We need a walk-behind glass lifting robot that holds panes by vacuum, for glazing contractors who own their machines, run them every day and pay for every repair. Their mechanics have hand tools and a parts counter, so wear parts must be ordinary ones that come out easily. Plan on 120 machines a year, with a works cost below €24,000 each.

It has to carry a 600 kg pane with its face at least 600 mm ahead of the front tyres, and 300 kg at 1,300 mm. The smallest pane at full load is 2.0 x 1.1 m. It should pick a 300 kg pane flat off the floor, stand it up and set it with its centre 3 m high. One person must be able to turn the pane all the way round in its own plane, face it 60° to either side, and nudge it 40 mm left or right without driving. It works on building sites, so EN 13155 applies: two vacuum circuits, each good for twice the load by itself. Pressing the emergency stop must never drop the glass.

It must pass a 1,050 mm opening, fit a 3.5 m van bed and stay under 1,600 kg for the site hoist. Indoors there can be no fumes. We want 3.5 km/h on the level, short 5 % ramps with a load, and twenty panes plus a kilometre of driving on one charge. It then recharges within 10 hours from a 230 V socket. Expect rain, dust and rough handling.

**Design reasoning**

**1. What the pane asks of the machine**

600 kg is 5.9 kN. With the boom level and drawn in, an upright pane stands 880 mm ahead of the front axle, so it tips with 600 x 0.88 = 528 kg·m. Run out by 750 mm, 300 kg gives 300 x 1.63 = 489 kg·m. These two cases size the counterweight, the boom and the lift cylinder.

**2. Counterweight instead of legs under the load**

Legs reaching under the pane would stick out 880 mm, in the way of a pane on the floor and of anything in front of the wall. I balance the pane with steel behind the axle instead. Six side weights (318 kg at 1.32 m), a rear slab (63 kg at 1.66 m), and ballast with batteries (148 kg at 0.78 m) give about 640 kg·m before the chassis counts. With everything included I estimate 1.9 against tipping drawn in and 1.7 run out. Each side weight is 53 kg, has a lifting handle and slides off two bars.

Two outriggers swing out before the boom is raised. Their castors ride 19 mm above the floor and catch a lean of about 2°. A switch on each must block raising until it is out.

**3. A telescope, because of the van**

The machine is about 3.14 m long with the boom drawn in. A fixed boom with the same reach would make it 3.89 m, too long for the bed. So an S355 tube 100 x 140 x 6 slides in one of 120 x 160 x 6.

Run out, 300 kg acts 1.75 m beyond the mouth roller: 5.1 kNm, plus about 2.3 for the head and the boom's own weight. Over a section modulus of 103 cm³ that is 72 N/mm². Inside, the tube runs on acetal pads. Pads on the flanks take the twist of a pane facing sideways, up to 600 x 9.81 x 0.272 = 1.6 kNm.

**4. Lifting, running out and tilting**

| Axis | Needs | Has |
|---|---|---|
| Lift, boom level | 13.2 kNm of pane + about 3.6 of boom and head | 70 mm bore at 130 bar: 50 kN x 0.467 m = 23.4 kNm |
| Telescope, boom at 60° | (300 + about 185) x 9.81 x sin 60° = 4.1 kN plus friction | 50 mm bore at 40 bar: 7.9 kN |
| Tilt | 600 x 9.81 x 0.5 = 2.9 kNm + about 0.4 of head | 4.5 kNm or more from 10° to 105° |
| Side shift | about 16 kN x 0.15 friction = 2.4 kN | 40/22 cylinder, 11 kN |

The lift's lever falls to 77 % at the top, where the pane is also closer. The telescope's outward port is relieved at 40 bar. At 160 bar it would push with 31 kN, and a 32 mm rod over 1,902 mm buckles at about 29 kN. Even 110 bar would leave only 1.3 where about 3.5 is usual; 40 bar leaves 3.7. Whether that still runs 300 kg out against the friction of the pads must be tested; if not, it takes a thicker rod.

A cylinder pinned straight to the wrist would lose over half its lever at the ends of a 130° swing. I put a rocker and curved links between them. Boom and linkage pivot on 25 or 30 mm pins in replaceable self-lubricating bushes.

**5. Nudging the pane at the axle, not at the head**

A cross slide at the head would add mass at the end of the boom. Instead the chassis slides ±50 mm on its front axle, a 45 mm chromed shaft in two bronze bushes. The hole for the shift arm's screw is its weakest place: 1.4 kNm over 5.6 cm³ gives 250 N/mm², so it is 42CrMo4. But the threaded hole opens on the side in tension, and its edge sees about twice that. If the axle's fatigue strength doesn't cover this, the hole must move round to the axle's flank, where bending is least.

This rules out a driven front axle. One steered rear wheel drives, bought complete with motor, gearing and brake. The price is grip: fully loaded, that wheel carries only about 3 kN.

**6. Six cups on two circuits**

At the -60 kPa alarm, a lip 294 mm inside holds 4.07 kN. Six hold 24.4 kN square to the pane and, at a friction of 0.5, 12.2 kN along it: twice the load. Four cups would give only 1.4. The cups alternate between two circuits, each with its own pump, tank, gauge and alarm switch.

Cup centres are 1,500 x 620 mm, which fits the smallest pane. Each end of the frame pulls out 200 mm for long ones.

The head turns by hand. Sprung plungers, 20 mm thick, lock it every 30° sideways and every 45° in the pane's plane. A loose stop collar allows ±182°, a full turn without winding up the tubes.

**7. Power that fails safe**

Two 12 V, 120 Ah lead batteries feed a 24 V, 2 kW hydraulic pack, the drive wheel and the vacuum pumps. The pumps are wired ahead of the stop isolator, so a stop cuts travel and hydraulics but leaves the vacuum on. Counterbalance valves hold lift, telescope and tilt.

A pressure switch on the lift cylinder stops every hydraulic movement but drawing in: at 115 bar with the boom in, at 90 bar once it has left its end switch. But drawing in runs the pump that all four levers share, so a second lever could still move an overload. Shut-off valves for the blocked moves must prevent that.

**8. Hoses and cables across the joints**

Four hoses arch past the boom pivot. Two serve the telescope; two feed steel pipes on the boom, from which hoses loop to the tilt valve. Coiled tubes carry vacuum past the telescope and the turning head. Cables to the drive wheel and tiller leave a cleat on the mast in loops long enough for ±80° of steering.

**9. Making 120 a year**

The cost aim decides this: tools only where a shape needs one.

- **Chassis, mast, boom plates and links:** S355, laser-cut, some bent, welded in jigs; side walls are S235, the boxes DC01. Pivot holes are reamed in line and bearing seats bored after welding, because welding moves them.
- **Booms, rails and crossbars:** sawn square and rectangular tube.
- **Weights:** flame-cut S235.
- **Pins, axle, spindle and kingpin:** turned; the bearing seats of spindle and kingpin and the axle's sliding length are ground.
- **Hood:** ABS, vacuum formed from 6 mm sheet over one tool, with draft on its sides. Steel would need press tools for this double curve.
- **Cup ears:** sand-cast A356, twelve per machine, with 1.5° draft.
- **Cup seals:** compression-moulded EPDM.
- **Bought:** drive wheel, tyres, cylinders, valves, pumps, bearings, bushes, tiller head and electrics, except the relay board.

**10. Assembly and service**

1. Weld, bore, ream and coat the structures; press in the bushes.
2. Fit the shift cylinder and its arm, slide the axle through, and add the wheels.
3. Fit the drive wheel, kingpin and tiller, then the outriggers.
4. Hang the weights.
5. Pin the lift cylinder's foot before the batteries close it in.
6. Fit batteries, power pack and tanks, lay the hoses and cables that run under the hood, then fit the hood and both boxes.
7. Pin on the assembled booms, the head, its links and the tilt cylinder.
8. Connect the other hoses and cables, bleed and test.

Pins are driven out after one cap screw, or two at the boom's pivot, though the lift cylinder's foot pin needs the hood and both batteries out first. Cup seals come off after four screws.

**11. Check against the brief**

- **600 kg at 600 mm; 300 kg at 1,300 mm:** reaches of 690 and 1,440 mm met; stability to be tested.
- **Smallest pane 2.0 x 1.1 m:** met with six cups, 1.80 x 0.92 m over them. The twelve that EN 13155 asks for can fit too, as four rows of three take at least 1.2 x 0.9 m; their frame must be drawn to suit.
- **Flat off the floor:** met with the frame turned across the boom, for panes up to 1.6 m deep; deeper ones come too near the tyres. Run out and fully lowered, the lips could go 22 mm below floor level.
- **Pane centre at 3 m:** met, 3.4 m, there about 170 mm ahead of the tyres.
- **Full turn, 60° sideways, 40 mm nudge:** ranges met, ±182°, ±90° and ±50 mm. The force one person needs to turn 600 kg by hand has yet to be worked out and measured. Side stability with the pane turned is to be tested.
- **EN 13155:** missed for upright panes above 300 kg. One circuit holds 6.1 kN along the pane, only 1.04 times 600 kg. It takes twelve such cups, six to a circuit: 6 x 4.07 x 0.5 = 12.2 kN, 2.07 times 600 kg. Their weight means working out the tipping margins and the overload cut-out's pressures again.
- **Stop never drops the glass:** met by the wiring.
- **1,050 mm opening:** met, 920 mm over the cup frame with the outriggers folded.
- **3.5 m bed:** met, 3.14 m.
- **1,600 kg:** to be tested on the scales; I expect about 1,400 kg.
- **3.5 km/h:** met, 510°/s on a 250 mm wheel is 4.0 km/h.
- **5 % ramp:** to be tested. It needs about 1.4 kN; the motor's peak gives 2.2 kN, but with 3 kN on the rear wheel that asks for a friction of 0.47. Backing up asks for more, as the slope then takes weight off that wheel; how much must be worked out. The drive tyre is siped, as a smooth one slips sooner in the wet. On a wet floor it may still slip, and that wheel has the only brake; if the test shows less than the ramp asks for, it takes a tyre with more grip. Both front wheels need spring-applied brakes, and the axle a guide on the chassis that keeps their torque off the shift rod.
- **Twenty panes and 1 km:** to be tested. From the floor to full height and back, lift, telescope and tilt pump for about 100 s per pane, so I expect up to 61 + 13 + about 8 = 82 Ah of 120. Lead gives less than its 120 Ah at 110 A; if it falls short, the batteries must be larger.
- **Recharge in 10 h:** to be tested; 120 Ah at 18 A takes 6.7 h plus the final taper.
- **No fumes:** met, everything runs on batteries.
- **Daily use:** not shown; the fatigue of the axle at its screw hole and of the welds on boom and mast must be worked out before release.
- **Rain, dust, rough handling:** to be tested; wet glass may give less than the friction of 0.5, and each circuit must hold twice 600 kg at the measured value. Twelve cups do so down to about 0.48; below that it takes more.
- **Repairs with ordinary parts:** met for bearings and the other bushes; missed for the cup seals, wear pads and pivot pins, which are our own parts, and for the lift's foot bushes, which sit behind hood and batteries. Stock seals, pads and pins must replace ours, the seals as wide and the pins as strong. The foot pin must lift out upwards with its cylinder, as the batteries leave only 35 mm beside the mast for a pin of 100 mm.
- **€24,000:** not costed. Cut and welded steel, sawn tube, bought units and few tools serve it, but the machine must be costed at 120 a year, with all the changes named here, before it is released.

One habit must be taught: drawn in, the cup frame lies over the hood, so the boom is raised or run out before it is lowered or the head tilted. A pane caught there would break, so switches must block any powered move that would bring it onto the hood, drawing in included. These switches and those on the outriggers need shut-off valves too, as any other lever starts the pump. If an overload has stopped all the other moves, the overload's release button then lets the pane be set down. No switch can block turning the head by hand, so that too must wait until the pane is clear of the hood.

None of these changes is in the model that follows. The machine isn't released until the cups and their seals, wear pads, pivot pins, access to the lift's foot pin, front brakes, axle guide and safety switches with their shut-off valves are changed and tested, and until the drive tyre's grip and the telescope's push at 40 bar are tested too, and the fatigue and the cost are worked out.

design.py (build123d, millimetres) builds the pieces and their assembly, and ends with product, the parts list, where each made piece names the folder of its shop programs. Its other words: bodies: what moves as one, the first standing still; joins: how the copies of a body hold; joints: a tree, each at 0 in the pose drawn; stops: copies that meet at the end of a range; loops: pins that close a linkage; couples: gears, screws, belts and cables; followers: pushed along until they touch; rolls: how it runs on the floor; springs: their two ends; cables: drawn only; order: each copy with the way it comes from, and how far; show: about six seconds of the product at work; along: threaded on before the wire is fixed; yearly: how many are made in a year; spec: the ratings, loads, sizes and flows of such a product; drives: what moves each axis; tools: tool points with their payload. Part 1 of 5:

FILE: design.py
"""Walk-behind glazing robot, 600 kg, with six vacuum cups. x points to the rear; the front axle is at x = 0."""

import math
from functools import cache

from build123d import *


SIDES = (-1, 1)  # left, right
PLAY = 0.05  # off every pin and shaft that runs
SLIP, TIGHT, PRESS = 0.02, 0.025, 0.05  # off shafts under bearings (g6), off their housings (N7); interference of bushes and dowels in reamed holes
WELD_GAP = 0.4  # round a boss in its laser-cut hole
G14, G14_PITCH, G14_CORE = 13.16, 1.337, 11.8  # ISO 228 G1/4, all oil and vacuum ports
CLEAR = {3: 3.4, 4: 4.5, 5: 5.5, 6: 6.6, 8: 9, 10: 11, 12: 13, 16: 17.5}  # clearance holes
PITCH = {3: 0.5, 4: 0.7, 5: 0.8, 6: 1, 8: 1.25, 10: 1.5, 12: 1.75, 16: 2}
HOSE, WRAPPED, TUBE, POWER, CONTROL, DRIVE_CABLE = 12, 14, 8, 9, 6, 18  # DN6 hose, the same in spiral wrap, polyurethane tube, 25 mm2 cable, multicore cable, 2 x 10 + 2 x 1.5 mm2 cable
FINE, RELIEF, CSK = 1.5, 3, 2.24  # fine pitch, width of a thread relief, ISO 10642 head for each mm of thread

# Chassis
FLOOR_Z, FLOOR_T, FLOOR_FRONT = 140, 20, 130
DECK_Z = FLOOR_Z + FLOOR_T
BODY_Y, BODY_FRONT, BODY_REAR = 297, 226, 1015
WALL_T, WALL_R, WALL_LAP = 4, 11, 25
SILL_T, SILL_H = 8, 90
NOSE_Y, NOSE_T, NOSE_X, NOSE_TOP = 170, 12, -80, 237
NOSE_SLOT, NOSE_SLOT_Z = (190, 32), 197
OIL_SLOT = (165, 340, 30, 110, 6)  # in the right nose plate, to read the oil level
BUMPER_T = 10
RIB_TOP, CROSS_X, CROSS_T = 240, 540, 20  # ribs and cross member under the hood
BACK_LEAN, BACK_T = 11, 12
BACK_WINDOW, BACK_WINDOW_AT = (160, 78, 25), (152, 379)  # way for hoses and cables
BACK = Pos(BODY_REAR, 0, FLOOR_Z + SILL_H) * Rot(0, BACK_LEAN, 0)  # front face of the rear wall
MAST_Y, MAST_T, STRIP_T, STRIP_R = 50, 10, 8, 20
MAST_GAP = 2 * (MAST_Y - MAST_T)
MAST_FRONT = [(950, 735), (1143, 735), (1210, 990), (1215, 1170)]
MAST_BACK = [(1412, 1215), (1345, 850), (1345, 560)]
TAIL_X, TAIL_LOW, TAIL_TOP, TAIL_Y, TAIL_T = 1600, 380, 535, 94, 20  # rear arm between the weights

# Hood: one arc from the rear wall to the nose
ARC_X, ARC_TOP, ARC_R = 1010, 732, 1800
HOOD_T, HOOD_DROP, HOOD_DRAFT, HOOD_LEAN = 2.9, 105, 1.5, 30  # drawn from 6 mm sheet
HOOD_CROWN_Y, HOOD_CHAMFER, HOOD_GAP, HOOD_BACK_GAP, HOOD_SKIM, HOOD_BEVEL = 237, 68, 0.3, 1, 0.1, 5
HOOD_NOSE_R, HOOD_EDGE_R, HOOD_STEP_R, HOOD_ARCH_R = 150, 22, 8, 150
HOOD_ARCH_X, HOOD_ARCH_Z = -36, 434
HOOD_SLOT_X, HOOD_SLOT_Y = 790, 54
RECESS_X, RECESS_W, RECESS_DEPTH, RECESS_SLOPE = (260, 580), 92, 18, 28
BLEND_W, BLEND_R, BLEND_REACH = 10, 18, 32  # between the nose's flanks and the shoulders
HOOD_SCREW_X, HOOD_SCREW_DROP, HOOD_FRONT_SCREW, HOOD_NOSE_SCREW = (262, 963), 91, (135, 250), (120, 450)
HOOD_HOLE, HOOD_WASHER = 7, (5.3, 15, 1.2)  # wide holes under ISO 7093 washers let the sheet grow with heat

# Weights
WEIGHT_T, WEIGHT_COUNT, WEIGHT_Y = 50, 3, 95
WEIGHT_TOP, WEIGHT_LOW = 550, 320
WEIGHT_OUT = WEIGHT_Y + WEIGHT_COUNT * WEIGHT_T
WEIGHT_BARS, BAR_D, BAR_END_D, BAR_HOLE, BAR_THREAD, WEIGHT_WASHER = [(1260, 457), (1444, 457)], 36, 24, 25, 26, (50, 10)
HANDLE_X, HANDLE_W, HANDLE_H, HANDLE_D, HANDLE_R = 1320, 100, 36, 10, 15
SLAB_T, SLAB_BOLT_Y, SLAB_BOLT_Z = 75, 72, 457
BALLAST_SIZE, BALLAST_T = (434, 228), 50  # under the batteries

# Front axle with side shift
TYRE_D, TYRE_W, RIM_D, TRACK = 380, 115, 203, 650  # solid tyres 15 x 4.5-8
LUGS, TREAD_DEPTH = 20, 11
AXLE_Z, AXLE_D, STUB_D, AXLE_THREAD, AXLE_WASHER, SPACER_D = TYRE_D / 2, 45, 35, 30, (48, 6), 44
SHIFT, SHIFT_NOW = 100, 40
HUB_IN, HUB_L, HUB_D, HUB_FLANGE_D, HUB_FLANGE_T, WHEEL_PCD = 270, 102, 95, 172, 12, 140
RIM_DISC_T = 8
HUB_FLANGE = TRACK / 2 + RIM_DISC_T / 2 - HUB_IN
BALL_D, BALL_W, HUB_TIGHT = 72, 17, 0.015  # bearing 6207 C3 in an M7 seat
AXLE_BOSS, AXLE_BOSS_Y = (70, 40), 140
ARM_Y, ARM_T, ARM_W, ARM_REACH, ARM_THREAD = -68, 25, 80, 90, 22  # shift arm
ARM_BOSS = (65, 45)  # welded to the arm and reamed with it: the long seat keeps the arm square to the axle
SHIFT_L, SHIFT_BOLT, SHIFT_THREAD = 158, 38, 22  # shift cylinder 40/22

# Steered drive wheel and tiller
STEER_X, STEER_RANGE = 1555, 80
DRIVE_D, DRIVE_W, DRIVE_TOP, DRIVE_BOLT = 250, 80, 285, 45
SIPES, SIPE_W, SIPE_DEPTH = 36, 2, 6  # cuts across the drive tyre, for wet floors
TAPER_BORE, TAPER_D, TAPER_W = 40, 68, 19  # bearing 32008
SEALING_D, SEALING_SEAT, SEALING_T = 66, 53, 0.3  # sealing rings at both ends of each pair of bearings, which is packed with grease for life
NUT_D, NUT_H, NUT_THREAD = 58, 9, 21  # two locknuts KM8, jammed together
TAB_T, TAB_W, TAB_R = 1.25, 6, 17.5  # tab washer MB8 between the spindle's locknuts
HOUSING_D, HOUSING_WAIST, SHOULDER_D, KING_FLANGE_T = 79, 62, 50, 15
HEAD_TUBE_Z, HEAD_TUBE_L = 355, 205
KING_STUB_D, TILLER_HUB_D, TILLER_HUB_H, TILLER_BOLT_Z, TILLER_HOLE = 34, 60, 50, 34, 10.3
TILLER_HUB_Z = HEAD_TUBE_Z + HEAD_TUBE_L + NUT_THREAD
FOOT_T, FOOT_W, FOOT_L = 15, 80, 160
STOP_D, STOP_R = 22, 72  # steering stops
STEM, STEM_X, STEM_L, STEM_LEAN, STEM_CABLE, STEM_KEY, STEM_CREEP = (80, 50, 3), 85, 633, 7, (230, 16), 530, 490
TILLER_PIVOT, TILLER_HEEL, TILLER_RANGE, TILLER_BOSS, TILLER_BAR = 56, 32, 60, (40, 58), 16  # the tiller is pulled down to steer and drive
TILLER_SWITCH_R, SENSOR_D, SENSOR_L, SENSOR_GAP = 117, 12, 50, 2  # the brake is released while the stem covers its switch, from 10 to 50 degrees down
RETURN_AT, RETURN_BAR, RETURN_D, RETURN_WIRE, RETURN_COILS, RETURN_FITTED, RETURN_FREE = (-64, 116), 10, 32, 4, 36, 242, 202  # the spring that stands it up again
RETURN_EYE_D, RETURN_EYE_W, RETURN_EYE_R = 8, 32, 12  # the staple on the stem that it hooks into
CLEAT_AT, CLEAT, CLEAT_GROOVES = (1290, 598), (20, 62, 22), ((DRIVE_CABLE, -17), (CONTROL, 13), (4, 23))  # holds the cables of drive, tiller and brake switch to the mast

# Outriggers: their castors ride clear of the floor and catch a lean of 2 degrees; they are swung out before the boom is raised
RIGGER_X, RIGGER_TAIL, RIGGER_L, RIGGER_MITRE, RIGGER_LOCK = 450, 44, 427, 14, 36
RIGGER_Y = BODY_Y + SILL_T + RIGGER_TAIL
SQUARE, LUG_T, LUG_TOP = 60, 10, FLOOR_Z + SILL_H - 2
LUG_LOW = LUG_TOP - 2 * LUG_T - SQUARE - 2
CASTOR_AT, CASTOR_BOLT, CASTOR_H, CASTOR_D, CASTOR_TRAIL, CASTOR_T, CASTOR_PAD_T = 387, 34, 128, 80, 22, 5, 10
LOCK_D, LOCK_HOLE, CLIP_D, RIGGER_GRIP = 12, 12.5, 4.5, 85

# Boom, measured along and above its pivot
PIVOT, BOOM_DIP = (1356, 1238), 7.5
BOOM = Pos(PIVOT[0], 0, PIVOT[1]) * Rot(0, -BOOM_DIP, 0)
OUTER, INNER, BOOM_MID = (120, 160, 6), (100, 140, 6), 170
MOUTH, BOOM_END, INNER_FROM, INNER_TO = -1290, 90, -1440, 60
CHEEK_T, BOOM_CAP_T = 10, 5
CHEEK_Y = OUTER[0] / 2 + CHEEK_T
LIFT_FOOT, LIFT_EYE = (765, 260), (-477, -50)
TELE_FOOT, TELE_EYE = (-138, 25), (-1290, 5)
ROLLER_AT, ROLLER_W, MOUTH_BEVEL = (-1238, 65), 90, 28
ROLLER_L, ROLLER_D = OUTER[0] - 1, 2 * (BOOM_MID - INNER[1] / 2 - ROLLER_AT[1])
PAD_D, PAD_T, PAD_PEG, PAD_U, PAD_Y = 40, 3.8, 20, (20, -40), 21  # wear pads, close to the webs and faced to suit the tubes
FLANK_PAD_U, FLANK_PAD_W = (-10, -70), 41  # those on the flanks stand far apart and take the twist of a swivelled pane
LINE_U, LINE_GAP, LINE_D, LINE_WALL, LINE_BLOCK, LINE_SEAT, LINE_PORT = (-1227, -160), 32, 12, 2, (64, 56, 32), 10, 13
LIFT_RANGE, TELE_STROKE, TILT_RANGE = (-11, 67.5), 750, (-20, 110)
PIN, MAIN_PIN, PIN_HEAD, PIN_THREAD, CAP_D, CAP_T = 25, 30, 4, 14, 36, 5
PIN_LAND = 8  # tight in the plate under the head, so that a pin turns only in its bushes
FLAG_R, FLAG_SCREW = 26, (22, -34)  # keeper plate on the boom's pivot
PIVOT_BOSS_D, WRIST_BOSS_D, LINK_BOSS_D, NOSE_BOSS = 56, 52, 44, (46, 60)
BUSH_D, BUSH_L, LINK_BUSH, EYE_BUSH = {PIN: 32, MAIN_PIN: 36, AXLE_D: 53}, 30, (28, 15), (28, 25)  # ISO 4379 and ISO 3547 bushes, all self-lubricating

# Head linkage, in the boom's frame
NOSE_PIN, NOSE_R, ROCKER_FOOT, ROCKER_TOP, TILT_FOOT = (-1736, 30), 58, (-1517, 86), (-1689, 289), (-895, 324)
CRANK, HEAD_DIP = 110, 1.5
NOSE_CHEEK_Y = INNER[0] / 2 + CHEEK_T
CHANNEL_END, CHANNEL_LOW, CHANNEL_TOP = -850, 290, 350
WRIST_Y, LINK_Y, LINK_T, LINK_W = 44, 31, 12, 62
BOW, BOW_T, BOW_W = 62, 16, 72  # the curved links carry 69 kN at the end of the tilt
HEAD = BOOM * Pos(NOSE_PIN[0], 0, NOSE_PIN[1]) * Rot(0, -HEAD_DIP, 0)

# Swivel and turntable, measured below the tilt pin
SWIVEL_B, TONGUE_A, TONGUE_T, TONGUE_STEP = -228, 50, 20, -150
EAR_T, EAR_R, EAR_FOOT, INDEX_R, INDEX_STEP = 15, 90, 100, 65, 30
DOWEL_D, DOWEL_REACH = 16, 56  # swivel stops
DISC_B, DISC_D, DISC_T, DISC_GAP, RING_D, TURN_INDEX_R, TURN_HOLES = -346, 255, 15, 2, 245, 100, 8
RING_B = DISC_B - DISC_T - DISC_GAP
HOUSING_L, SPINDLE_HEAD = 86, (56, 8)  # the spindle hangs by its head, with a 6 mm fillet weld round it
PEG_R, TRACK_R, COLLAR_D, COLLAR_T, FINGER_R, FINGER_W, TURN_RANGE = 60, 70, 100, 16, 79, 16, 182  # rotation stop under the turntable
PLUNGER_D, PLUNGER_PIN, PLUNGER_THREAD, PLUNGER_BITE, PLUNGER_LIFT, PLUNGER_RIDGE, PLUNGER_TURN = 32, 20, 27, 13, 14, 2, 90  # a quarter turn of its lever lifts a plunger and parks it
PLUNGERS = {"Swivel": (85, TONGUE_T, 1), "Turn": (46, DISC_T, DISC_GAP)}  # height of the head's ridge, plate that holds the sleeve, gap to the index holes
PLUNGER_HEAD, PLUNGER_LEVER, PLUNGER_STUD, PLUNGER_SOCKET, INDEX_HOLE = 39, 29, 14, 17, 20.4
SPRING_D, SPRING_WIRE, SPRING_COILS, SPRING_FITTED, SPRING_FREE, SPRING_SEAT = 13.2, 1.2, 8, 34, 46, 6

# Cup frame
PLATE_SIZE, PLATE_T = (335, 320), 10
FRAME_TOP = RING_B - DISC_T - PLATE_T
FRAME_B = FRAME_TOP - SQUARE / 2
RAIL_Y, RAIL_L, TIE_A = 130, 1296, (-458, -130, 130, 458)
BAR_A, CROSSBAR_L, SPARE_HOLE_Y = 750, 910, 400
SLIDE, SLIDE_L, SLIDE_STEP, SLIDE_OUT, FRAME_LOCK_A = 50, 470, 100, 200, 595
SLIDE_STOP_A = 520  # a screw in the right rail runs in a slot of each sliding end
ELBOW_Z = 17  # the manifolds' lower outlets turn aside, 20 mm clear of the pane
MANIFOLD, MANIFOLD_A, MANIFOLD_BOLT, MANIFOLD_BORE, MANIFOLD_TAP = (70, 50, 25), (210, -110), (21, 15), 36, 10
CUP_Y, CUP_D, CUP_PLATE_D, CUP_PLATE_T, CUP_DROP, CUP_PORT = 310, 300, 250, 22, 40, 88
CUP_BEVEL, EAR_THREAD, SEAL_THREAD, SEAL_SEAT, SEAL_SQUEEZE = 8, 16, 14, 4, 0.6  # every thread in the plate but the port's is blind
SEAL_T, SEAL_LIP, SEAL_SCREW, SEAL_GROOVES, SEAL_COLLAR = 8, 20, 20, 12, 244  # the collar is stretched over the plate
CUP_EAR_IN, CUP_EAR_T, CUP_EAR_H, CUP_EAR_R, CUP_EAR_Y, CUP_EAR_SCREW, CUP_EAR_DRAFT, CUP_EAR_PORT = 30.7, 12, 70, 114, 92, (66, 60), 1.5, 22  # the ears clear a coated tube of 60.6

# Boxes on the mast
BOX_X, BOX_L, BOX_DEPTH, BOX_Z, BOX_T, BOX_R, BOX_LIP = 1138, 244, 203, 675, 2, 2, 24
VALVE_BOX_H, VACUUM_BOX_H, COVER_SCREW, CLINCH_HOLE = 282, 435, 11, 6.4
SIGNALS = {"Grip lamp": [(105, 995), (150, 995)], "Overload lamp": [(205, 995)], "Sounder": [(150, 945)], "Release button": [(205, 945)]}  # facing the tiller
VALVE_BOLTS = [(1190, 770), (1315, 770), (1315, 895)]
VACUUM_BOLTS = [(x, z) for x in (1235, 1315) for z in (830, 950)]
LEVER_X, LEVER_Y, LEVER_Z, LEVER_SWING = (1180, 1213, 1246, 1279), 160, 927, 12
LEVER_D, LEVER_L, LEVER_PLATE = 10, 110, (160, 76, 1.5)
HOSE_SLOT_X, ISOLATOR_AT = 1355, (210, 722)
HOSE_SLOT, VALVE_WINDOW, VACUUM_WINDOW = (HOSE_SLOT_X, 190, 104, 30, 15), (1240, 155, 170, 170, 20), (HOSE_SLOT_X, 150, 160, 36, 18)  # x, y, width, length, corner
CONTROL_FUSE_AT, KEY_AT, INLET_AT, EARTH_AT, PANEL_THREAD = (115, 716), (226, 885), (82, 860), (82, 920), 22  # on the boxes' rear plates
STUD_L, STUD_FLANGE, TOOTHED_T = 17, 1, 0.7  # welded earth stud and its toothed washer
GAUGE_X, GAUGE_Y, STAND_ENDS = 1235, (120, 205), (-30, 143)
TEE_OUTLET, TEE_LEAD, TEE_INLET, TEE_STEM = 45, 80, 115, 16  # behind the gauge: tube to the cups, lead of the position switch, stem from the tank
LEAD_GUARD = (7, 10)  # a sleeve takes that lead through the stand and into the box: diameter, length below the stand
PUMP_X, PUMP_Y, PUMP_BOLT = 1235, (105, 200), 55
BOARD_SIZE, BOARD_HOLES, BOARD_AT, BOARD_T, STANDOFF = (130, 120), (116, 90), (138, 1020), 2, 10  # behind its four screws
BOARD_PLUGS = {"supply": (-42, -52), "pump 1": (-24, -52), "pump 2": (-6, -52), "control": (12, -52), "load": (28, -52), "boom": (43, -52),
               "switch 1": (-43, 52), "grip 1": (-26, 52), "panel": (0, 52), "grip 2": (26, 52), "switch 2": (43, 52)}

# Units under the hood
BATTERY, BATTERY_AT, CLAMP_Y, CLAMP_T = (410, 175, 230), (780, 172), 100, 6
PACK_X, PACK_BOLT_Y, PACK_AXIS = 330, 41, 100
TANK_AT, TANK_BOLT, TANK_D = (385, 232), 125, 110
UNIT_AT, UNIT_SIZE, UNIT_BOLT, UNIT_STUDS = (185, 275), (180, 110, 52), 80, (-54, -18, 18, 54)
CONTACTOR_AT, CONTACTOR, FUSE_AT, FUSE, SMALL_BOLT, SMALL_STUDS = (985, 560), (80, 56, 45), (1010, 670), (80, 34, 32), 32, (-14, 14)


def outline(corners):
    """A face in XY through corners (x, y) or (x, y, radius)."""
    points, ends, edges = [Vector(c[0], c[1]) for c in corners], [], []
    for i, (p, corner) in enumerate(zip(points, corners)):
        a, b = (points[i - 1] - p).normalized(), (points[(i + 1) % len(points)] - p).normalized()
        r, half = corner[2] if len(corner) > 2 else 0, math.radians(a.get_angle(b)) / 2
        ends.append((p + a * (r / math.tan(half)), p + (a + b).normalized() * (r / math.sin(half) - r), p + b * (r / math.tan(half))) if r else (p, p, p))
    for (start, middle, end), following in zip(ends, ends[1:] + ends[:1]):
        if (start - end).length > 1e-6:
            edges.append(Edge.make_three_point_arc(start, middle, end))
        if (end - following[0]).length > 1e-6:
            edges.append(Edge.make_line(end, following[0]))
    face = Face(Wire(edges))
    return face if face.normal_at().Z > 0 else -face


def beside(path, by):
    """The open path moved to its left, its corner radii growing or shrinking with it."""
    ways = [(Vector(*b[:2]) - Vector(*a[:2])).normalized() for a, b in zip(path, path[1:])]
    moved = []
    for corner, a, b in zip(path, ways[:1] + ways, ways + ways[-1:]):
        p = Vector(*corner[:2]) + Vector(-a.Y - b.Y, a.X + b.X) * (by / (1 + a.dot(b)))
        moved.append((p.X, p.Y, corner[2] - by * math.copysign(1, a.cross(b).Z) if len(corner) > 2 else 0))
    return moved


def folded(path, t, r):
    """A bent sheet's underside, with the sheet on its left: inside radius r at each corner."""
    turns = [(Vector(*b) - Vector(*a)).cross(Vector(*c) - Vector(*b)).Z for a, b, c in zip(path, path[1:], path[2:])]
    return [path[0], *((*p, r + t * (turn > 0)) for p, turn in zip(path[1:], turns)), path[-1]]


def strip(path, t):
    return outline(path + beside(path, t)[::-1])


def mirrored(half):
    """Corners on the side of +x, and their mirror images."""
    return half + [(-c[0], *c[1:]) for c in half[::-1]]


def oblong(w, h, r=0):
    return mirrored([(w / 2, -h / 2, r), (w / 2, h / 2, r)])


def polar(r, angle):
    return r * math.cos(math.radians(angle)), r * math.sin(math.radians(angle))


def grid(x, y):
    return [(i * x, j * y) for i in SIDES for j in SIDES]


def turn(frame, way):
    return (frame * Pos(way)).position - frame.position


def rod(d, start, end):
    way = Vector(end) - Vector(start)
    return Solid.make_cylinder(d / 2, way.length, Plane(start, z_dir=way))


def drilling(d, start, end):
    """A blind hole with the drill's point."""
    way = Vector(end) - Vector(start)
    return Plane(start, z_dir=way) * turned([(0, 0), (d, 0), (d, way.length), (0, way.length + 0.3 * d)])


def block(low, high):
    return Solid.make_box(*(Vector(high) - Vector(low)), Plane(low))


def plate(corners, t, holes=(), windows=()):
    """A flat plate on XY, with holes (x, y, d) and windows (x, y, w, h, r)."""
    with BuildPart() as part:
        with BuildSketch():
            add(outline(corners))
            for x, y, d in holes:
                with Locations((x, y)):
                    Circle(d / 2, mode=Mode.SUBTRACT)
            for x, y, w, h, r in windows:
                with Locations((x, y)):
                    add(outline(oblong(w, h, r)), mode=Mode.SUBTRACT)
        extrude(amount=t)
    return part.part


def turned(profile, less=()):
    """A round piece on Z from its profile (diameter, z), less its cross holes."""
    with BuildPart() as part:
        with BuildSketch(Plane.XZ):
            add(outline([(p[0] / 2, *p[1:]) for p in profile]))
        revolve(axis=Axis.Z)
        for hole in less:
            add(hole, mode=Mode.SUBTRACT)
    return part.part


def ring(outside, bore, length, c=0.5):
    return turned([(bore + 2 * c, 0), (outside - 2 * c, 0), (outside, c), (outside, length - c), (outside - 2 * c, length), (bore + 2 * c, length), (bore, length - c), (bore, c)])


def sunk_washer(screw, d, t):
    return turned([(CLEAR[screw], 0), (d, 0), (d, t - 1), (d - 2, t), (CSK * screw, t), (CLEAR[screw], t - (CSK * screw - CLEAR[screw]) / 2)])


def tapped(d, mouth, depth, way):
    """Profile of a blind thread on the axis, from its mouth to the drill's point."""
    core, drilled = d - PITCH[d], depth + 3 * PITCH[d]
    return [(d, mouth), (d, mouth + way * depth), (core, mouth + way * depth), (core, mouth + way * drilled), (0, mouth + way * (drilled + 0.3 * core))]


def tube(section, start, end, less=()):
    """A length of rectangular tube along X, less its holes and mitres; corners 1.5 walls round."""
    w, h, wall = section
    with BuildPart() as part:
        with BuildSketch(Plane.YZ.offset(start)):
            RectangleRounded(w, h, 1.5 * wall)
            RectangleRounded(w - 2 * wall, h - 2 * wall, 0.5 * wall, mode=Mode.SUBTRACT)
        extrude(amount=end - start)
        for cut in less:
            add(cut, mode=Mode.SUBTRACT)
    return part.part


def unit(solids, less=()):
    """The outside of a bought unit."""
    with BuildPart() as part:
        add(solids)
        if less:
            add(list(less), mode=Mode.SUBTRACT)
    return part.part


def upright(d, x, y=0):
    return rod(d, (x, y, -100), (x, y, 100))


def across(d, x, z=0):
    return rod(d, (x, -100, z), (x, 100, z))


def arc_z(x, drop=0):
    """Height of the hood's arc, or of a line that far under it."""
    return ARC_TOP - ARC_R + math.sqrt((ARC_R - drop) ** 2 - (x - ARC_X) ** 2)


def back_x(z):
    return BODY_REAR + (z - FLOOR_Z - SILL_H) * math.tan(math.radians(BACK_LEAN))


def swung(point, centre, angle):
    """A point (x, z) turned about a centre, so that what lies ahead of it rises."""
    p = (Vector(*point) - Vector(*centre)).rotate(Axis.Z, -angle) + Vector(*centre)
    return p.X, p.Y


# ---------------------------------------------------------------- chassis

SIDE_PATH = folded([(BODY_FRONT, -NOSE_Y), (BODY_FRONT, -BODY_Y), (back_x(700), -BODY_Y)], WALL_T, WALL_R)
SILL_PATH = folded([(BODY_FRONT - SILL_T, -NOSE_Y), (BODY_FRONT - SILL_T, -BODY_Y - SILL_T), (BODY_REAR + BACK_T, -BODY_Y - SILL_T)], SILL_T, WALL_R + WALL_T)
MAST_FRONT_PATH = folded(MAST_FRONT[::-1], STRIP_T, STRIP_R)
MAST_BACK_PATH = folded(MAST_BACK[::-1], STRIP_T, STRIP_R)
HOOD_SCREWS = [(x, arc_z(x, HOOD_SCREW_DROP)) for x in HOOD_SCREW_X]
CLAMP_RODS = [(BATTERY_AT[0], s * BATTERY_AT[1] + k * CLAMP_Y) for s in SIDES for k in SIDES]
TANK_SCREWS = [(TANK_AT[0] + x, y) for x, y in grid(TANK_BOLT, TANK_AT[1])]
STOP_ANGLE = STEER_RANGE + math.degrees(math.asin((FOOT_W + STOP_D) / 2 / STOP_R))
STEER_STOPS = [polar(STOP_R, s * STOP_ANGLE) for s in SIDES]


@cache
def make_floor():
    inner, step = NOSE_Y - NOSE_T, BODY_FRONT
    half = [(FLOOR_FRONT, inner), (step, inner), (step, BODY_Y, WALL_R + WALL_T), (BODY_REAR, BODY_Y)]
    holes = [(*at, 8) for at in CLAMP_RODS + TANK_SCREWS] + [(PACK_X, s * PACK_BOLT_Y, CLEAR[10]) for s in SIDES]
    return plate(half + [(c[0], -c[1], *c[2:]) for c in half[::-1]], FLOOR_T, holes)


def nose_plate(windows):
    """Carries the axle, and runs on over the floor as a rib."""
    front, top = NOSE_X + BUMPER_T, HOOD_ARCH_Z + WALL_LAP
    corners = [(front, FLOOR_Z), (BODY_FRONT, FLOOR_Z), (BODY_FRONT, DECK_Z), (CROSS_X, DECK_Z), (CROSS_X, RIB_TOP), (300, RIB_TOP, 40),
               (250, top, 10), (85, top, 60), (-20, 388, 60), (front + 10, 320, 60), (front + 6, NOSE_TOP), (front, NOSE_TOP - 6)]
    holes = [(0, AXLE_Z, AXLE_BOSS[0] + WELD_GAP)] + [(0, AXLE_Z + ARM_REACH + s * SHIFT_BOLT, CLEAR[8]) for s in SIDES]
    return plate(corners, NOSE_T, holes + [(*HOOD_NOSE_SCREW, 5)], windows)


@cache
def make_left_nose_plate():
    return nose_plate([])


@cache
def make_right_nose_plate():
    return nose_plate([OIL_SLOT])


@cache
def make_bumper():
    y, z = HOOD_FRONT_SCREW
    lap = NOSE_Y - HOOD_EDGE_R
    return plate(mirrored([(NOSE_Y, FLOOR_Z, 3), (NOSE_Y, NOSE_TOP - 5), (lap, NOSE_TOP - 5), (lap, NOSE_TOP + WALL_LAP, 3)]), BUMPER_T, [(s * y, z, 5) for s in SIDES], [(0, NOSE_SLOT_Z, *NOSE_SLOT, NOSE_SLOT[1] / 2)])


@cache
def make_cross_member():
    return plate(mirrored([(BODY_Y - WALL_T, DECK_Z), (BODY_Y - WALL_T, RIB_TOP + 10)]), CROSS_T)


@cache
def make_left_wall():
    """Its top edge follows the hood, inside the lip."""
    drop, start = HOOD_DROP - WALL_LAP, BODY_FRONT + WALL_R + WALL_T + 1
    rear = back_x(arc_z(back_x(650), drop))
    with BuildPart() as part:
        extrude(strip(SIDE_PATH, WALL_T), amount=ARC_TOP)
        with BuildSketch(Plane.XZ):
            with BuildLine():
                Polyline((start, arc_z(start, drop)), (0, arc_z(start, drop)), (0, DECK_Z), (back_x(DECK_Z), DECK_Z), (rear, arc_z(rear, drop)))
                RadiusArc((start, arc_z(start, drop)), (rear, arc_z(rear, drop)), ARC_R - drop)
            make_face()
        extrude(amount=2 * BODY_Y, mode=Mode.INTERSECT)
        for x, z in HOOD_SCREWS:
            add(rod(CLINCH_HOLE, (x, -BODY_Y - 1, z), (x, -BODY_Y + WALL_T + 1, z)), mode=Mode.SUBTRACT)
    return part.part


@cache
def make_right_wall():
    with BuildPart() as part:
        add(make_left_wall())
        mirror(about=Plane.XZ, mode=Mode.REPLACE)
    return part.part


@cache
def make_sill():
    with BuildPart() as part:
        extrude(strip(SILL_PATH, SILL_T), amount=SILL_H)
    return part.part


@cache
def make_rear_wall():
    """One half, from the mast outward; its rim frames the hood."""
    slope, rim = math.cos(math.radians(BACK_LEAN)), BODY_Y + 9
    low, top = (DECK_Z - FLOOR_Z - SILL_H) / slope + BACK_T * math.tan(math.radians(BACK_LEAN)), (ARC_TOP + 7 - FLOOR_Z - SILL_H) / slope
    corners = [(MAST_Y, low), (BODY_Y, low), (BODY_Y, 4), (rim, 14), (rim, top - HOOD_CHAMFER - 4, 15), (HOOD_CROWN_Y + 3, top, 20), (MAST_Y, top)]
    return plate(corners, BACK_T, [(UNIT_AT[0] + s * UNIT_BOLT, UNIT_AT[1], 6) for s in SIDES], [(*BACK_WINDOW_AT, *BACK_WINDOW)])


@cache
def make_mast_side():
    """Runs from the cross member, past the lift cylinder's foot, up to the boom and back to the steering head."""
    x, z = PIVOT
    corners = [(CROSS_X + CROSS_T, DECK_Z), (BODY_REAR, DECK_Z), (1290, TAIL_LOW, 60), (TAIL_X, TAIL_LOW), (TAIL_X, TAIL_TOP), (MAST_BACK[2][0], TAIL_TOP),
               (*MAST_BACK[1], STRIP_R), (x + 71, z + 58, 55), (x - 36, z + 58, 60), MAST_FRONT[3], (*MAST_FRONT[2], STRIP_R + STRIP_T), (*MAST_FRONT[1], STRIP_R),
               MAST_FRONT[0], (915, 330, 60), (CROSS_X + CROSS_T, RIB_TOP + 10)]
    holes = [(x, z, PIVOT_BOSS_D + WELD_GAP), (*LIFT_FOOT, PIN)] + [(*at, BAR_D + WELD_GAP) for at in WEIGHT_BARS] + [(*at, 8) for at in VALVE_BOLTS + VACUUM_BOLTS]
    holes += [(cx + s * SMALL_BOLT, cz, 6) for cx, cz in (CONTACTOR_AT, FUSE_AT) for s in SIDES] + [(*CLEAT_AT, 6)]
    return plate(corners, MAST_T, holes)


@cache
def make_mast_front():
    with BuildPart() as part:
        extrude(strip(MAST_FRONT_PATH, STRIP_T), amount=MAST_GAP)
    return part.part


@cache
def make_mast_back():
    with BuildPart() as part:
        extrude(strip(MAST_BACK_PATH, STRIP_T), amount=MAST_GAP)
    return part.part


def tail_deck(holes):
    front, rear = MAST_BACK[2][0] + 15 - STEER_X, TAIL_X + TAIL_T - 6 - STEER_X
    return plate([(front, -TAIL_Y, 10), (rear, -TAIL_Y), (rear, TAIL_Y), (front, TAIL_Y, 10)], TAIL_T, [(0, 0, HOUSING_D + WELD_GAP), *holes])


@cache
def make_upper_deck():
    return tail_deck([(*at, STOP_D + WELD_GAP) for at in STEER_STOPS])


@cache
def make_lower_deck():
    return tail_deck([])


@cache
def make_tail_plate():
    return plate(mirrored([(TAIL_Y, TAIL_LOW), (TAIL_Y, TAIL_TOP)]), TAIL_T, [(s * SLAB_BOLT_Y, SLAB_BOLT_Z, 16) for s in SIDES])


@cache
def make_steering_stop():
    top = TILLER_HUB_Z + FOOT_T - TAIL_TOP
    return turned([(0, 0), (STOP_D, 0), (STOP_D, top - 1), (STOP_D - 2, top), (0, top)])


def bearing_housing(length):
    """Seats for two bearings 32008, back to back."""
    seat = TAPER_D - TIGHT
    half = [(HOUSING_WAIST, TAPER_W), (seat, TAPER_W), (seat, 0.5), (seat + 1, 0), (HOUSING_D - 1, 0), (HOUSING_D, 0.5)]
    return turned(half + [(d, length - z) for d, z in half[::-1]])


@cache
def make_head_tube():
    return bearing_housing(HEAD_TUBE_L)


@cache
def make_pivot_boss():
    return ring(PIVOT_BOSS_D, BUSH_D[MAIN_PIN], OUTER[0] - 2)


@cache
def make_axle_boss():
    return ring(AXLE_BOSS[0], BUSH_D[AXLE_D], AXLE_BOSS[1])


@cache
def make_weight_bar():
    end = WEIGHT_OUT - 2
    half = [*tapped(12, end, BAR_THREAD, -1)[::-1], (BAR_END_D - 2, end), (BAR_END_D, end - 1), (BAR_END_D, WEIGHT_Y), (BAR_D, WEIGHT_Y)]
    return turned(half + [(d, -z) for d, z in half[::-1]])


@cache
def make_side_weight():
    leg = WEIGHT_LOW - 60
    corners = [(back_x(leg - 15) + 25, leg - 15, 15), (1298, leg, 30), (1335, WEIGHT_LOW, 30), (TAIL_X, WEIGHT_LOW, 35), (TAIL_X, WEIGHT_TOP, 20), (back_x(WEIGHT_TOP) + 25, WEIGHT_TOP, 15)]
    return plate(corners, WEIGHT_T, [(*at, BAR_HOLE) for at in WEIGHT_BARS])


def staple(d, w, h, r):
    with BuildPart() as part:
        with BuildLine(Plane.XZ) as path:
            FilletPolyline((-w / 2, 0), (-w / 2, h), (w / 2, h), (w / 2, 0), radius=r)
        with BuildSketch():
            with Locations((-w / 2, 0)):
                Circle(d / 2)
        sweep(path=path.line)
    return part.part


@cache
def make_weight_handle():
    return staple(HANDLE_D, HANDLE_W, HANDLE_H, HANDLE_R)


@cache
def make_weight_washer():
    return sunk_washer(12, *WEIGHT_WASHER)


@cache
def make_rear_weight():
    return plate(mirrored([(WEIGHT_OUT, WEIGHT_LOW + 5, 20), (WEIGHT_OUT, WEIGHT_TOP - 5, 20)]), SLAB_T, [(s * SLAB_BOLT_Y, SLAB_BOLT_Z, CLEAR[16]) for s in SIDES])


@cache
def make_ballast():
    return plate(oblong(*BALLAST_SIZE, 15), BALLAST_T, [(0, s * CLAMP_Y, CLEAR[8]) for s in SIDES])


@cache
def make_battery_tray():
    return plate(oblong(*BALLAST_SIZE, 15), CLAMP_T, [(0, s * CLAMP_Y, CLEAR[8]) for s in SIDES], [(0, 0, BATTERY[0] + 0.6, BATTERY[1] + 0.6, 6)])


@cache
def make_battery_clamp():
    return plate(oblong(40, 2 * CLAMP_Y + 28, 8), CLAMP_T, [(0, s * CLAMP_Y, CLEAR[8]) for s in SIDES])


# ---------------------------------------------------------------- hood

HOOD_PULL = Rot(0, HOOD_LEAN, 0)  # as it lies on the forming tool
HOOD_NOSE_Y = NOSE_Y + HOOD_GAP + 1.5
HOOD_SIDE_Y = BODY_Y + HOOD_GAP
HOOD_SLOPE = math.tan(math.radians(HOOD_DRAFT))
HOOD_LIP_Y = HOOD_SIDE_Y + HOOD_T + WALL_LAP * HOOD_SLOPE
HOOD_TAIL_X = 1065  # the lip's lower rear corner is cut back from here
HOOD_TAIL = [(round(back_x(z) - HOOD_BACK_GAP), y) for y, z in ((HOOD_CROWN_Y - 10, ARC_TOP - 4), (HOOD_SIDE_Y - 4, ARC_TOP - HOOD_DROP + 12), (HOOD_SIDE_Y + 25, ARC_TOP - HOOD_DROP + 12))]


def trim_point(x, z, inward=0):
    """On the trim line round the nose, as the hood lies on the tool: on the flank, or so far inward of it."""
    p = (HOOD_PULL * Pos(x, 0, z)).position
    return Vector(p.X, HOOD_NOSE_Y + HOOD_T + (300 - p.Z) * HOOD_SLOPE - HOOD_SKIM - inward, p.Z)


def trim_corner(x, z, r, inward=0):
    return [trim_point(x + r - dx, z + HOOD_BEVEL * dx / r, inward + r - dy) for dx, dy in (polar(r, a) for a in (0, 22.5, 45, 67.5, 90))]


HOOD_FLANK_Y = trim_point(*HOOD_NOSE_SCREW).Y + HOOD_SKIM
HOOD_STEP = trim_corner(BODY_FRONT - HOOD_GAP - HOOD_T, HOOD_ARCH_Z + HOOD_T, HOOD_STEP_R + HOOD_T, HOOD_NOSE_Y - HOOD_SIDE_Y)
HOOD_TRIM = [*trim_corner(NOSE_X - HOOD_GAP - HOOD_T, NOSE_TOP, HOOD_EDGE_R + HOOD_T), trim_point(HOOD_ARCH_X - HOOD_T, NOSE_TOP),
             *(trim_point(HOOD_ARCH_X + HOOD_ARCH_R + x, HOOD_ARCH_Z - HOOD_ARCH_R + z) for x, z in (polar(HOOD_ARCH_R + HOOD_T, a) for a in range(180, 89, -15))),
             trim_point(BODY_FRONT - HOOD_GAP - HOOD_T, HOOD_ARCH_Z + HOOD_T + HOOD_BEVEL)]
HOOD_PLAN = [(p.X, p.Y, 11 * (p is HOOD_TRIM[-1])) for p in HOOD_TRIM] + [(p.X, min(p.Y, HOOD_LIP_Y - HOOD_SKIM)) for p in HOOD_STEP] + [(1500, HOOD_LIP_Y - HOOD_SKIM)]


@cache
def hood_form(skin):
    """All that lies under the hood's inside (skin 0) or outside: shoulders, nose, and the ledge on which the rim ends."""
    draft, centre = HOOD_SLOPE, (ARC_X, ARC_TOP - ARC_R)
    lip, front = HOOD_SIDE_Y - (HOOD_DROP - WALL_LAP - HOOD_CHAMFER) * draft, BODY_FRONT - HOOD_GAP
    section = mirrored([(HOOD_CROWN_Y, 0, 20), (lip, -HOOD_CHAMFER, 12), (lip + 300 * draft, -HOOD_CHAMFER - 300)])
    section = [c[:2] if i in (0, 5) else c for i, c in enumerate(section[3:] + section[:3])]
    hub = Axis((centre[0], 0, centre[1]), (0, -1, 0))
    with BuildPart() as shoulders:
        revolve((Plane((ARC_X, 0, ARC_TOP), (0, 1, 0), (1, 0, 0)) * outline(beside(section, skin))).rotate(hub, -10), hub, 50)
        with BuildLine(Plane.XZ) as facet:
            FilletPolyline((front, -300), (front, HOOD_ARCH_Z + 40), (front + 200, HOOD_ARCH_Z + 440), radius=30)
        half = [(front - BLEND_REACH, HOOD_NOSE_Y + BLEND_W - BLEND_REACH * math.tan(math.radians(30)), 30), (front, HOOD_NOSE_Y + BLEND_W, BLEND_R), (front, 400)]
        plan = beside([(c[0], -c[1], *c[2:]) for c in half[::-1]] + half, skin)
        sweep(Pos(0, 0, -300) * outline(plan + [(-700, 400), (-700, -400)]), facet.line, mode=Mode.SUBTRACT)
        fillet([e for e in shoulders.edges(Select.NEW) if e.bounding_box().max.Z > 400], HOOD_STEP_R + skin)
    with BuildPart() as nose:
        with BuildSketch(Plane.XZ) as side:
            with Locations((centre[0] - 75, centre[1] + 130)):
                Circle(ARC_R - 147 + skin)
            with Locations((NOSE_X - HOOD_GAP - skin, 100)):
                Rectangle(620, 900, align=Align.MIN, mode=Mode.INTERSECT)
            fillet(side.vertices().group_by(Axis.X)[0].sort_by(Axis.Y)[-1], HOOD_NOSE_R + skin)
        extrude(amount=400, both=True)
        flanks = mirrored([(HOOD_NOSE_Y + skin + 600 * draft, -300), (HOOD_NOSE_Y + skin - 300 * draft, 600)])
        extrude(HOOD_PULL.inverse() * (Plane.YZ * outline(flanks)), amount=1000, both=True, mode=Mode.INTERSECT)
        fillet([e for e in nose.edges() if abs(e.center().Y) > 100 and e.center().Z > 101 and e.center().X < 500], HOOD_EDGE_R + skin)
    start, end = (Vector(RECESS_X[0], 0, arc_z(RECESS_X[0]) + 4), Vector(RECESS_X[1], 0, arc_z(RECESS_X[1]) - RECESS_DEPTH))
    tray = Plane((start + end) / 2, end - start, (end - start).cross(Vector(0, 1, 0))).offset(skin)
    length = (end - start).length + 80
    spread = {h: h / math.tan(math.radians(RECESS_SLOPE)) - skin * math.tan(math.radians(RECESS_SLOPE / 2)) for h in (0, 30)}
    with BuildPart() as form:
        add([shoulders.part, nose.part])
        loft([tray.offset(h) * Pos(-40, 0) * outline(oblong(length + 2 * out, RECESS_W + 2 * out, 15 + out)) for h, out in spread.items()], mode=Mode.SUBTRACT)
        with BuildSketch(Plane.XZ):
            with Locations(centre):
                Circle(ARC_R - HOOD_DROP - HOOD_T + skin)
            with Locations((150, -300)):
                Rectangle(1200, 1200, align=Align.MIN, mode=Mode.INTERSECT)
            arch = [(-250, NOSE_TOP - HOOD_T), (HOOD_ARCH_X, NOSE_TOP - HOOD_T), (HOOD_ARCH_X, HOOD_ARCH_Z, HOOD_ARCH_R), (300, HOOD_ARCH_Z)]
            add(outline([(x, z, r if r > 10 else 0) for x, z, r in beside(arch, skin)] + [(300, -300), (-250, -300)]))
            with Locations(Pos(HOOD_TAIL_X, arc_z(HOOD_TAIL_X, HOOD_DROP + HOOD_T)) * Rot(0, 0, HOOD_LEAN) * Pos(-60, skin)):
                Rectangle(260, 200, align=(Align.MIN, Align.MAX))
        extrude(amount=400, both=True)
    return form.part


@cache
def make_hood():
    """Vacuum formed and routed; its lips flex onto the chassis under their screws."""
    with BuildPart() as part:
        add(hood_form(HOOD_T))
        add(hood_form(0), mode=Mode.SUBTRACT)
        extrude(HOOD_PULL.inverse() * outline(HOOD_PLAN + [(c[0], -c[1], *c[2:]) for c in HOOD_PLAN[::-1]]), amount=900, both=True, mode=Mode.INTERSECT)
        half = [(HOOD_SLOT_X - HOOD_SLOT_Y, HOOD_SLOT_Y, HOOD_SLOT_Y), (HOOD_TAIL[0][0], HOOD_SLOT_Y), *HOOD_TAIL, (1600, HOOD_TAIL[-1][1])]
        extrude(outline(half + [(c[0], -c[1], *c[2:]) for c in half[::-1]]), amount=900, mode=Mode.SUBTRACT)
        for x, z in (*HOOD_SCREWS, HOOD_NOSE_SCREW):
            add(rod(HOOD_HOLE, (x, -400, z), (x, 400, z)), mode=Mode.SUBTRACT)
        for s in SIDES:
            y, z = HOOD_FRONT_SCREW
            add(rod(HOOD_HOLE, (NOSE_X - 20, s * y, z), (NOSE_X + 5, s * y, z)), mode=Mode.SUBTRACT)
    return part.part


# ---------------------------------------------------------------- front axle

WHEEL_BOLTS = [polar(WHEEL_PCD / 2, 60 * i) for i in range(6)]
AXLE_END = HUB_IN + HUB_L - 0.5


@cache
def make_axle():
    half = [*tapped(16, AXLE_END, AXLE_THREAD, -1)[::-1], (STUB_D - SLIP - 2, AXLE_END), (STUB_D - SLIP, AXLE_END - 1), (STUB_D - SLIP, HUB_IN), (AXLE_D - 2, HUB_IN), (AXLE_D - 2 * PLAY, HUB_IN - 3)]
    seat = [rod(10, (AXLE_D / 2, 0, ARM_Y), (AXLE_D / 2 - ARM_THREAD, 0, ARM_Y)), rod(8.5, (0.5, 0, ARM_Y), (-AXLE_D / 2, 0, ARM_Y))]
    return turned(half + [(d, -z) for d, z in half[::-1]], seat)


@cache
def make_shift_arm():
    with BuildPart() as part:
        add(plate(mirrored([(ARM_W / 2, -ARM_W / 2, 25), (ARM_W / 2, 20, 40), (20, ARM_REACH + 24, 18)]), ARM_T, [(0, 0, AXLE_D), (0, ARM_REACH, CLEAR[16])]))
        add(rod(CLEAR[10], (0, 0, ARM_T / 2), (0, -ARM_W, ARM_T / 2)), mode=Mode.SUBTRACT)
    return part.part


@cache
def make_arm_boss():
    return ring(ARM_BOSS[0], AXLE_D, ARM_BOSS[1])


@cache
def make_hub():
    seat = BALL_D - HUB_TIGHT
    bore = [(BALL_D - 8, BALL_W), (seat, BALL_W), (seat, 0.5), (seat + 1, 0)]
    return turned([*bore, (HUB_D - 2, 0), (HUB_D, 1), (HUB_D, HUB_L - 3), (HUB_D - 6, HUB_L), *((d, HUB_L - z) for d, z in bore[::-1])])


@cache
def make_hub_flange():
    with BuildPart() as part:
        with BuildSketch():
            Circle(HUB_FLANGE_D / 2)
            Circle((HUB_D + WELD_GAP) / 2, mode=Mode.SUBTRACT)
            with Locations(*WHEEL_BOLTS):
                Circle(CLEAR[12] / 2, mode=Mode.SUBTRACT)
        extrude(amount=HUB_FLANGE_T)
    return part.part


@cache
def make_hub_spacer():
    return ring(SPACER_D, STUB_D + 0.3, HUB_L - 2 * BALL_W)


@cache
def make_axle_washer():
    return ring(AXLE_WASHER[0], CLEAR[16], AXLE_WASHER[1])


@cache
def make_tyre():
    half = [(RIM_D, TYRE_W / 2 - 8), (RIM_D + 38, TYRE_W / 2 - 8), (RIM_D + 44, TYRE_W / 2 - 2), (TYRE_D - 80, TYRE_W / 2, 60), (TYRE_D, TYRE_W / 2 - 6, 12)]
    groove = [(-6, 62), (-5, 34), (3, 24), (2, 8), (-5, -4), (2, -4), (10, 7), (11, 26), (4, 37), (7, 62)]
    with BuildPart() as part:
        add(turned(half + [(c[0], -c[1], *c[2:]) for c in half[::-1]]))
        cut = extrude(Plane.YZ.offset(TYRE_D / 2 - TREAD_DEPTH) * outline(groove), amount=2 * TREAD_DEPTH, mode=Mode.PRIVATE)
        add([Rot(0, 0, 180 * i / LUGS) * Rot(180 * (i % 2), 0, 0) * cut for i in range(2 * LUGS)], mode=Mode.SUBTRACT)
    return part.part


@cache
def make_rim():
    w = TYRE_W / 2 - 8
    half = [(HUB_D + 0.5, RIM_DISC_T / 2), (RIM_D - 10, RIM_DISC_T / 2, 6), (RIM_D - 10, w + 5, 8), (RIM_D + 36, w + 5, 2), (RIM_D + 36, w), (RIM_D, w)]
    return turned(half + [(c[0], -c[1], *c[2:]) for c in half[::-1]], [upright(CLEAR[12], *at) for at in WHEEL_BOLTS])


SHIFT_PORTS = (26, SHIFT_L - 24)


@cache
def make_shift_barrel():
    body = [rod(50, (0, 0, 0), (0, 0, SHIFT_L)), block((-25, -SHIFT_BOLT - 10, 0), (25, SHIFT_BOLT + 10, 14)), *(rod(18, (0, 0, z), (0, 42, z)) for z in SHIFT_PORTS)]
    return unit(body, [rod(40, (0, 0, 14), (0, 0, SHIFT_L - 20)), rod(22, (0, 0, 20), (0, 0, SHIFT_L)), *(upright(8, 0, s * SHIFT_BOLT) for s in SIDES)])


SHIFT_SHOULDER = NOSE_Y - NOSE_T - (SHIFT_NOW + ARM_Y + ARM_T / 2)


@cache
def make_shift_rod():
    low, end = 14 + SHIFT / 2 - SHIFT_NOW, SHIFT_SHOULDER + ARM_T + SHIFT_THREAD
    top = low + SHIFT_L - 34 - SHIFT
    return turned([(0, low), (40 - PLAY, low), (40 - PLAY, top), (22 - PLAY, top), (22 - PLAY, SHIFT_SHOULDER), (16, SHIFT_SHOULDER), (16, end), (0, end)])


# ---------------------------------------------------------------- drive wheel and tiller

KING_SEAT = HEAD_TUBE_Z - DRIVE_TOP
STEM_AT = Pos(STEER_X + STEM_X, 0, TILLER_HUB_Z + FOOT_T) * Rot(0, STEM_LEAN, 0)
STOP_BAR = STEM[0] / 2 + TILLER_BAR / 2, TILLER_PIVOT - (STEM[0] + TILLER_BAR) / 2 * math.tan(math.radians(TILLER_RANGE / 2))  # meets the stem's back at both ends of its swing
TILLER_SWITCH = swung((0, TILLER_PIVOT + TILLER_SWITCH_R), (0, TILLER_PIVOT), TILLER_RANGE / 2)
RETURN_EYE_H = -RETURN_AT[0] - STEM[0] / 2


def threaded_end(z):
    """Bearing seat, relief and M40 x 1.5 thread for the locknuts, which start at z."""
    return [(TAPER_BORE - SLIP, z - RELIEF), (TAPER_BORE - 3, z - RELIEF), (TAPER_BORE - 3, z), (TAPER_BORE, z), (TAPER_BORE, z + NUT_THREAD - 1.5), (TAPER_BORE - 3, z + NUT_THREAD)]

@cache
def make_kingpin():
    nut = KING_SEAT + HEAD_TUBE_L
    top = nut + NUT_THREAD + TILLER_HUB_H
    profile = [(0, 0), (SHOULDER_D, 0), (SHOULDER_D, KING_SEAT - SEALING_T), (TAPER_BORE - SLIP, KING_SEAT - SEALING_T), *threaded_end(nut), (KING_STUB_D - PLAY, nut + NUT_THREAD), (KING_STUB_D - PLAY, top - 1), (KING_STUB_D - 2, top), (0, top)]
    return turned(profile, [across(TILLER_HOLE, 0, nut + NUT_THREAD + TILLER_BOLT_Z)])


@cache
def make_kingpin_flange():
    return plate(oblong(2 * DRIVE_BOLT + 34, 2 * DRIVE_BOLT + 34, 16), KING_FLANGE_T, [(0, 0, SHOULDER_D + WELD_GAP)] + [(*at, CLEAR[10]) for at in grid(DRIVE_BOLT, DRIVE_BOLT)])


@cache
def make_tiller_hub():
    return unit([ring(TILLER_HUB_D, KING_STUB_D, TILLER_HUB_H)], [across(TILLER_HOLE, 0, TILLER_BOLT_Z)])


@cache
def make_tiller_foot():
    w = FOOT_W / 2
    return plate([(-w - 4, -w, w), (FOOT_L, -w, 10), (FOOT_L, w, 10), (-w - 4, w, w)], FOOT_T, [(0, 0, TILLER_HUB_D + WELD_GAP)])


@cache
def make_tiller_lug():
    """Holes: pivot, stop bar, the spring's bar and the brake switch."""
    spots = (((0, TILLER_PIVOT), PIN), (STOP_BAR, TILLER_BAR + WELD_GAP), (RETURN_AT, RETURN_BAR + WELD_GAP), (TILLER_SWITCH, SENSOR_D))
    holes = [(*swung((STEM_X + x, z), (STEM_X, 0), STEM_LEAN), d) for (x, z), d in spots]
    return plate([(44, 0), (FOOT_L - 6, 0), (FOOT_L + 6, 20, 20), (188, 176, 20), (4, 146, 20), (44, 50, 30)], LUG_T, holes)


@cache
def make_tiller_bar():
    return turned([(0, 0), (TILLER_BAR, 0), (TILLER_BAR, FOOT_W), (0, FOOT_W)])


@cache
def make_tiller_boss():
    return ring(TILLER_BOSS[0], LINK_BUSH[0], TILLER_BOSS[1])


@cache
def make_tiller_pin():
    return pivot_pin(PIN, FOOT_W)


@cache
def make_spring_bar():
    return turned([(0, 0), (RETURN_BAR, 0), (RETURN_BAR, FOOT_W), (0, FOOT_W)])


@cache
def make_spring_eye():
    return staple(RETURN_EYE_D, RETURN_EYE_W, RETURN_EYE_H, RETURN_EYE_R)


@cache
def make_tiller_spring():
    """A tension spring, as long as from the middle of one hook's wire to the other's; the coils are drawn as a tube"""
    r, low = (RETURN_D - RETURN_WIRE) / 2, RETURN_D - 1.5 * RETURN_WIRE
    with BuildPart() as part:
        add(turned([(2 * r - RETURN_WIRE, low), (RETURN_D, low), (RETURN_D, RETURN_FITTED - low), (2 * r - RETURN_WIRE, RETURN_FITTED - low)]))
        for end in (Pos(0, 0, RETURN_FITTED - r), Pos(0, 0, r) * Rot(180, 0, 0)):
            add(end * Rot(90, 0, 0) * Solid.make_torus(r, RETURN_WIRE / 2, major_angle=240))
            add(end * rod(RETURN_WIRE - 0.5, (-5, 0, 1 - r), (-r, 0, -1 - r)))
        add(block((-RETURN_D, -RETURN_D, 0), (RETURN_D, RETURN_D, RETURN_FITTED)), mode=Mode.INTERSECT)
    return part.part


@cache
def make_proximity_switch():
    return unit([rod(SENSOR_D, (0, 0, 0), (0, 0, SENSOR_L))])


@cache
def make_tiller_stem():
    front = [rod(PANEL_THREAD + 0.5, (x, 0, 0), (x, 0, STEM[0])) for x in (STEM_KEY, STEM_CREEP)]
    cable = rod(STEM_CABLE[1], (STEM_CABLE[0], 0, 0), (STEM_CABLE[0], -STEM[1], 0))
    return tube((STEM[1], STEM[0], STEM[2]), TILLER_PIVOT - TILLER_HEEL, STEM_L, [across(TILLER_BOSS[0] + WELD_GAP, TILLER_PIVOT), across(CLEAR[8], STEM_L - 25), cable, *front])
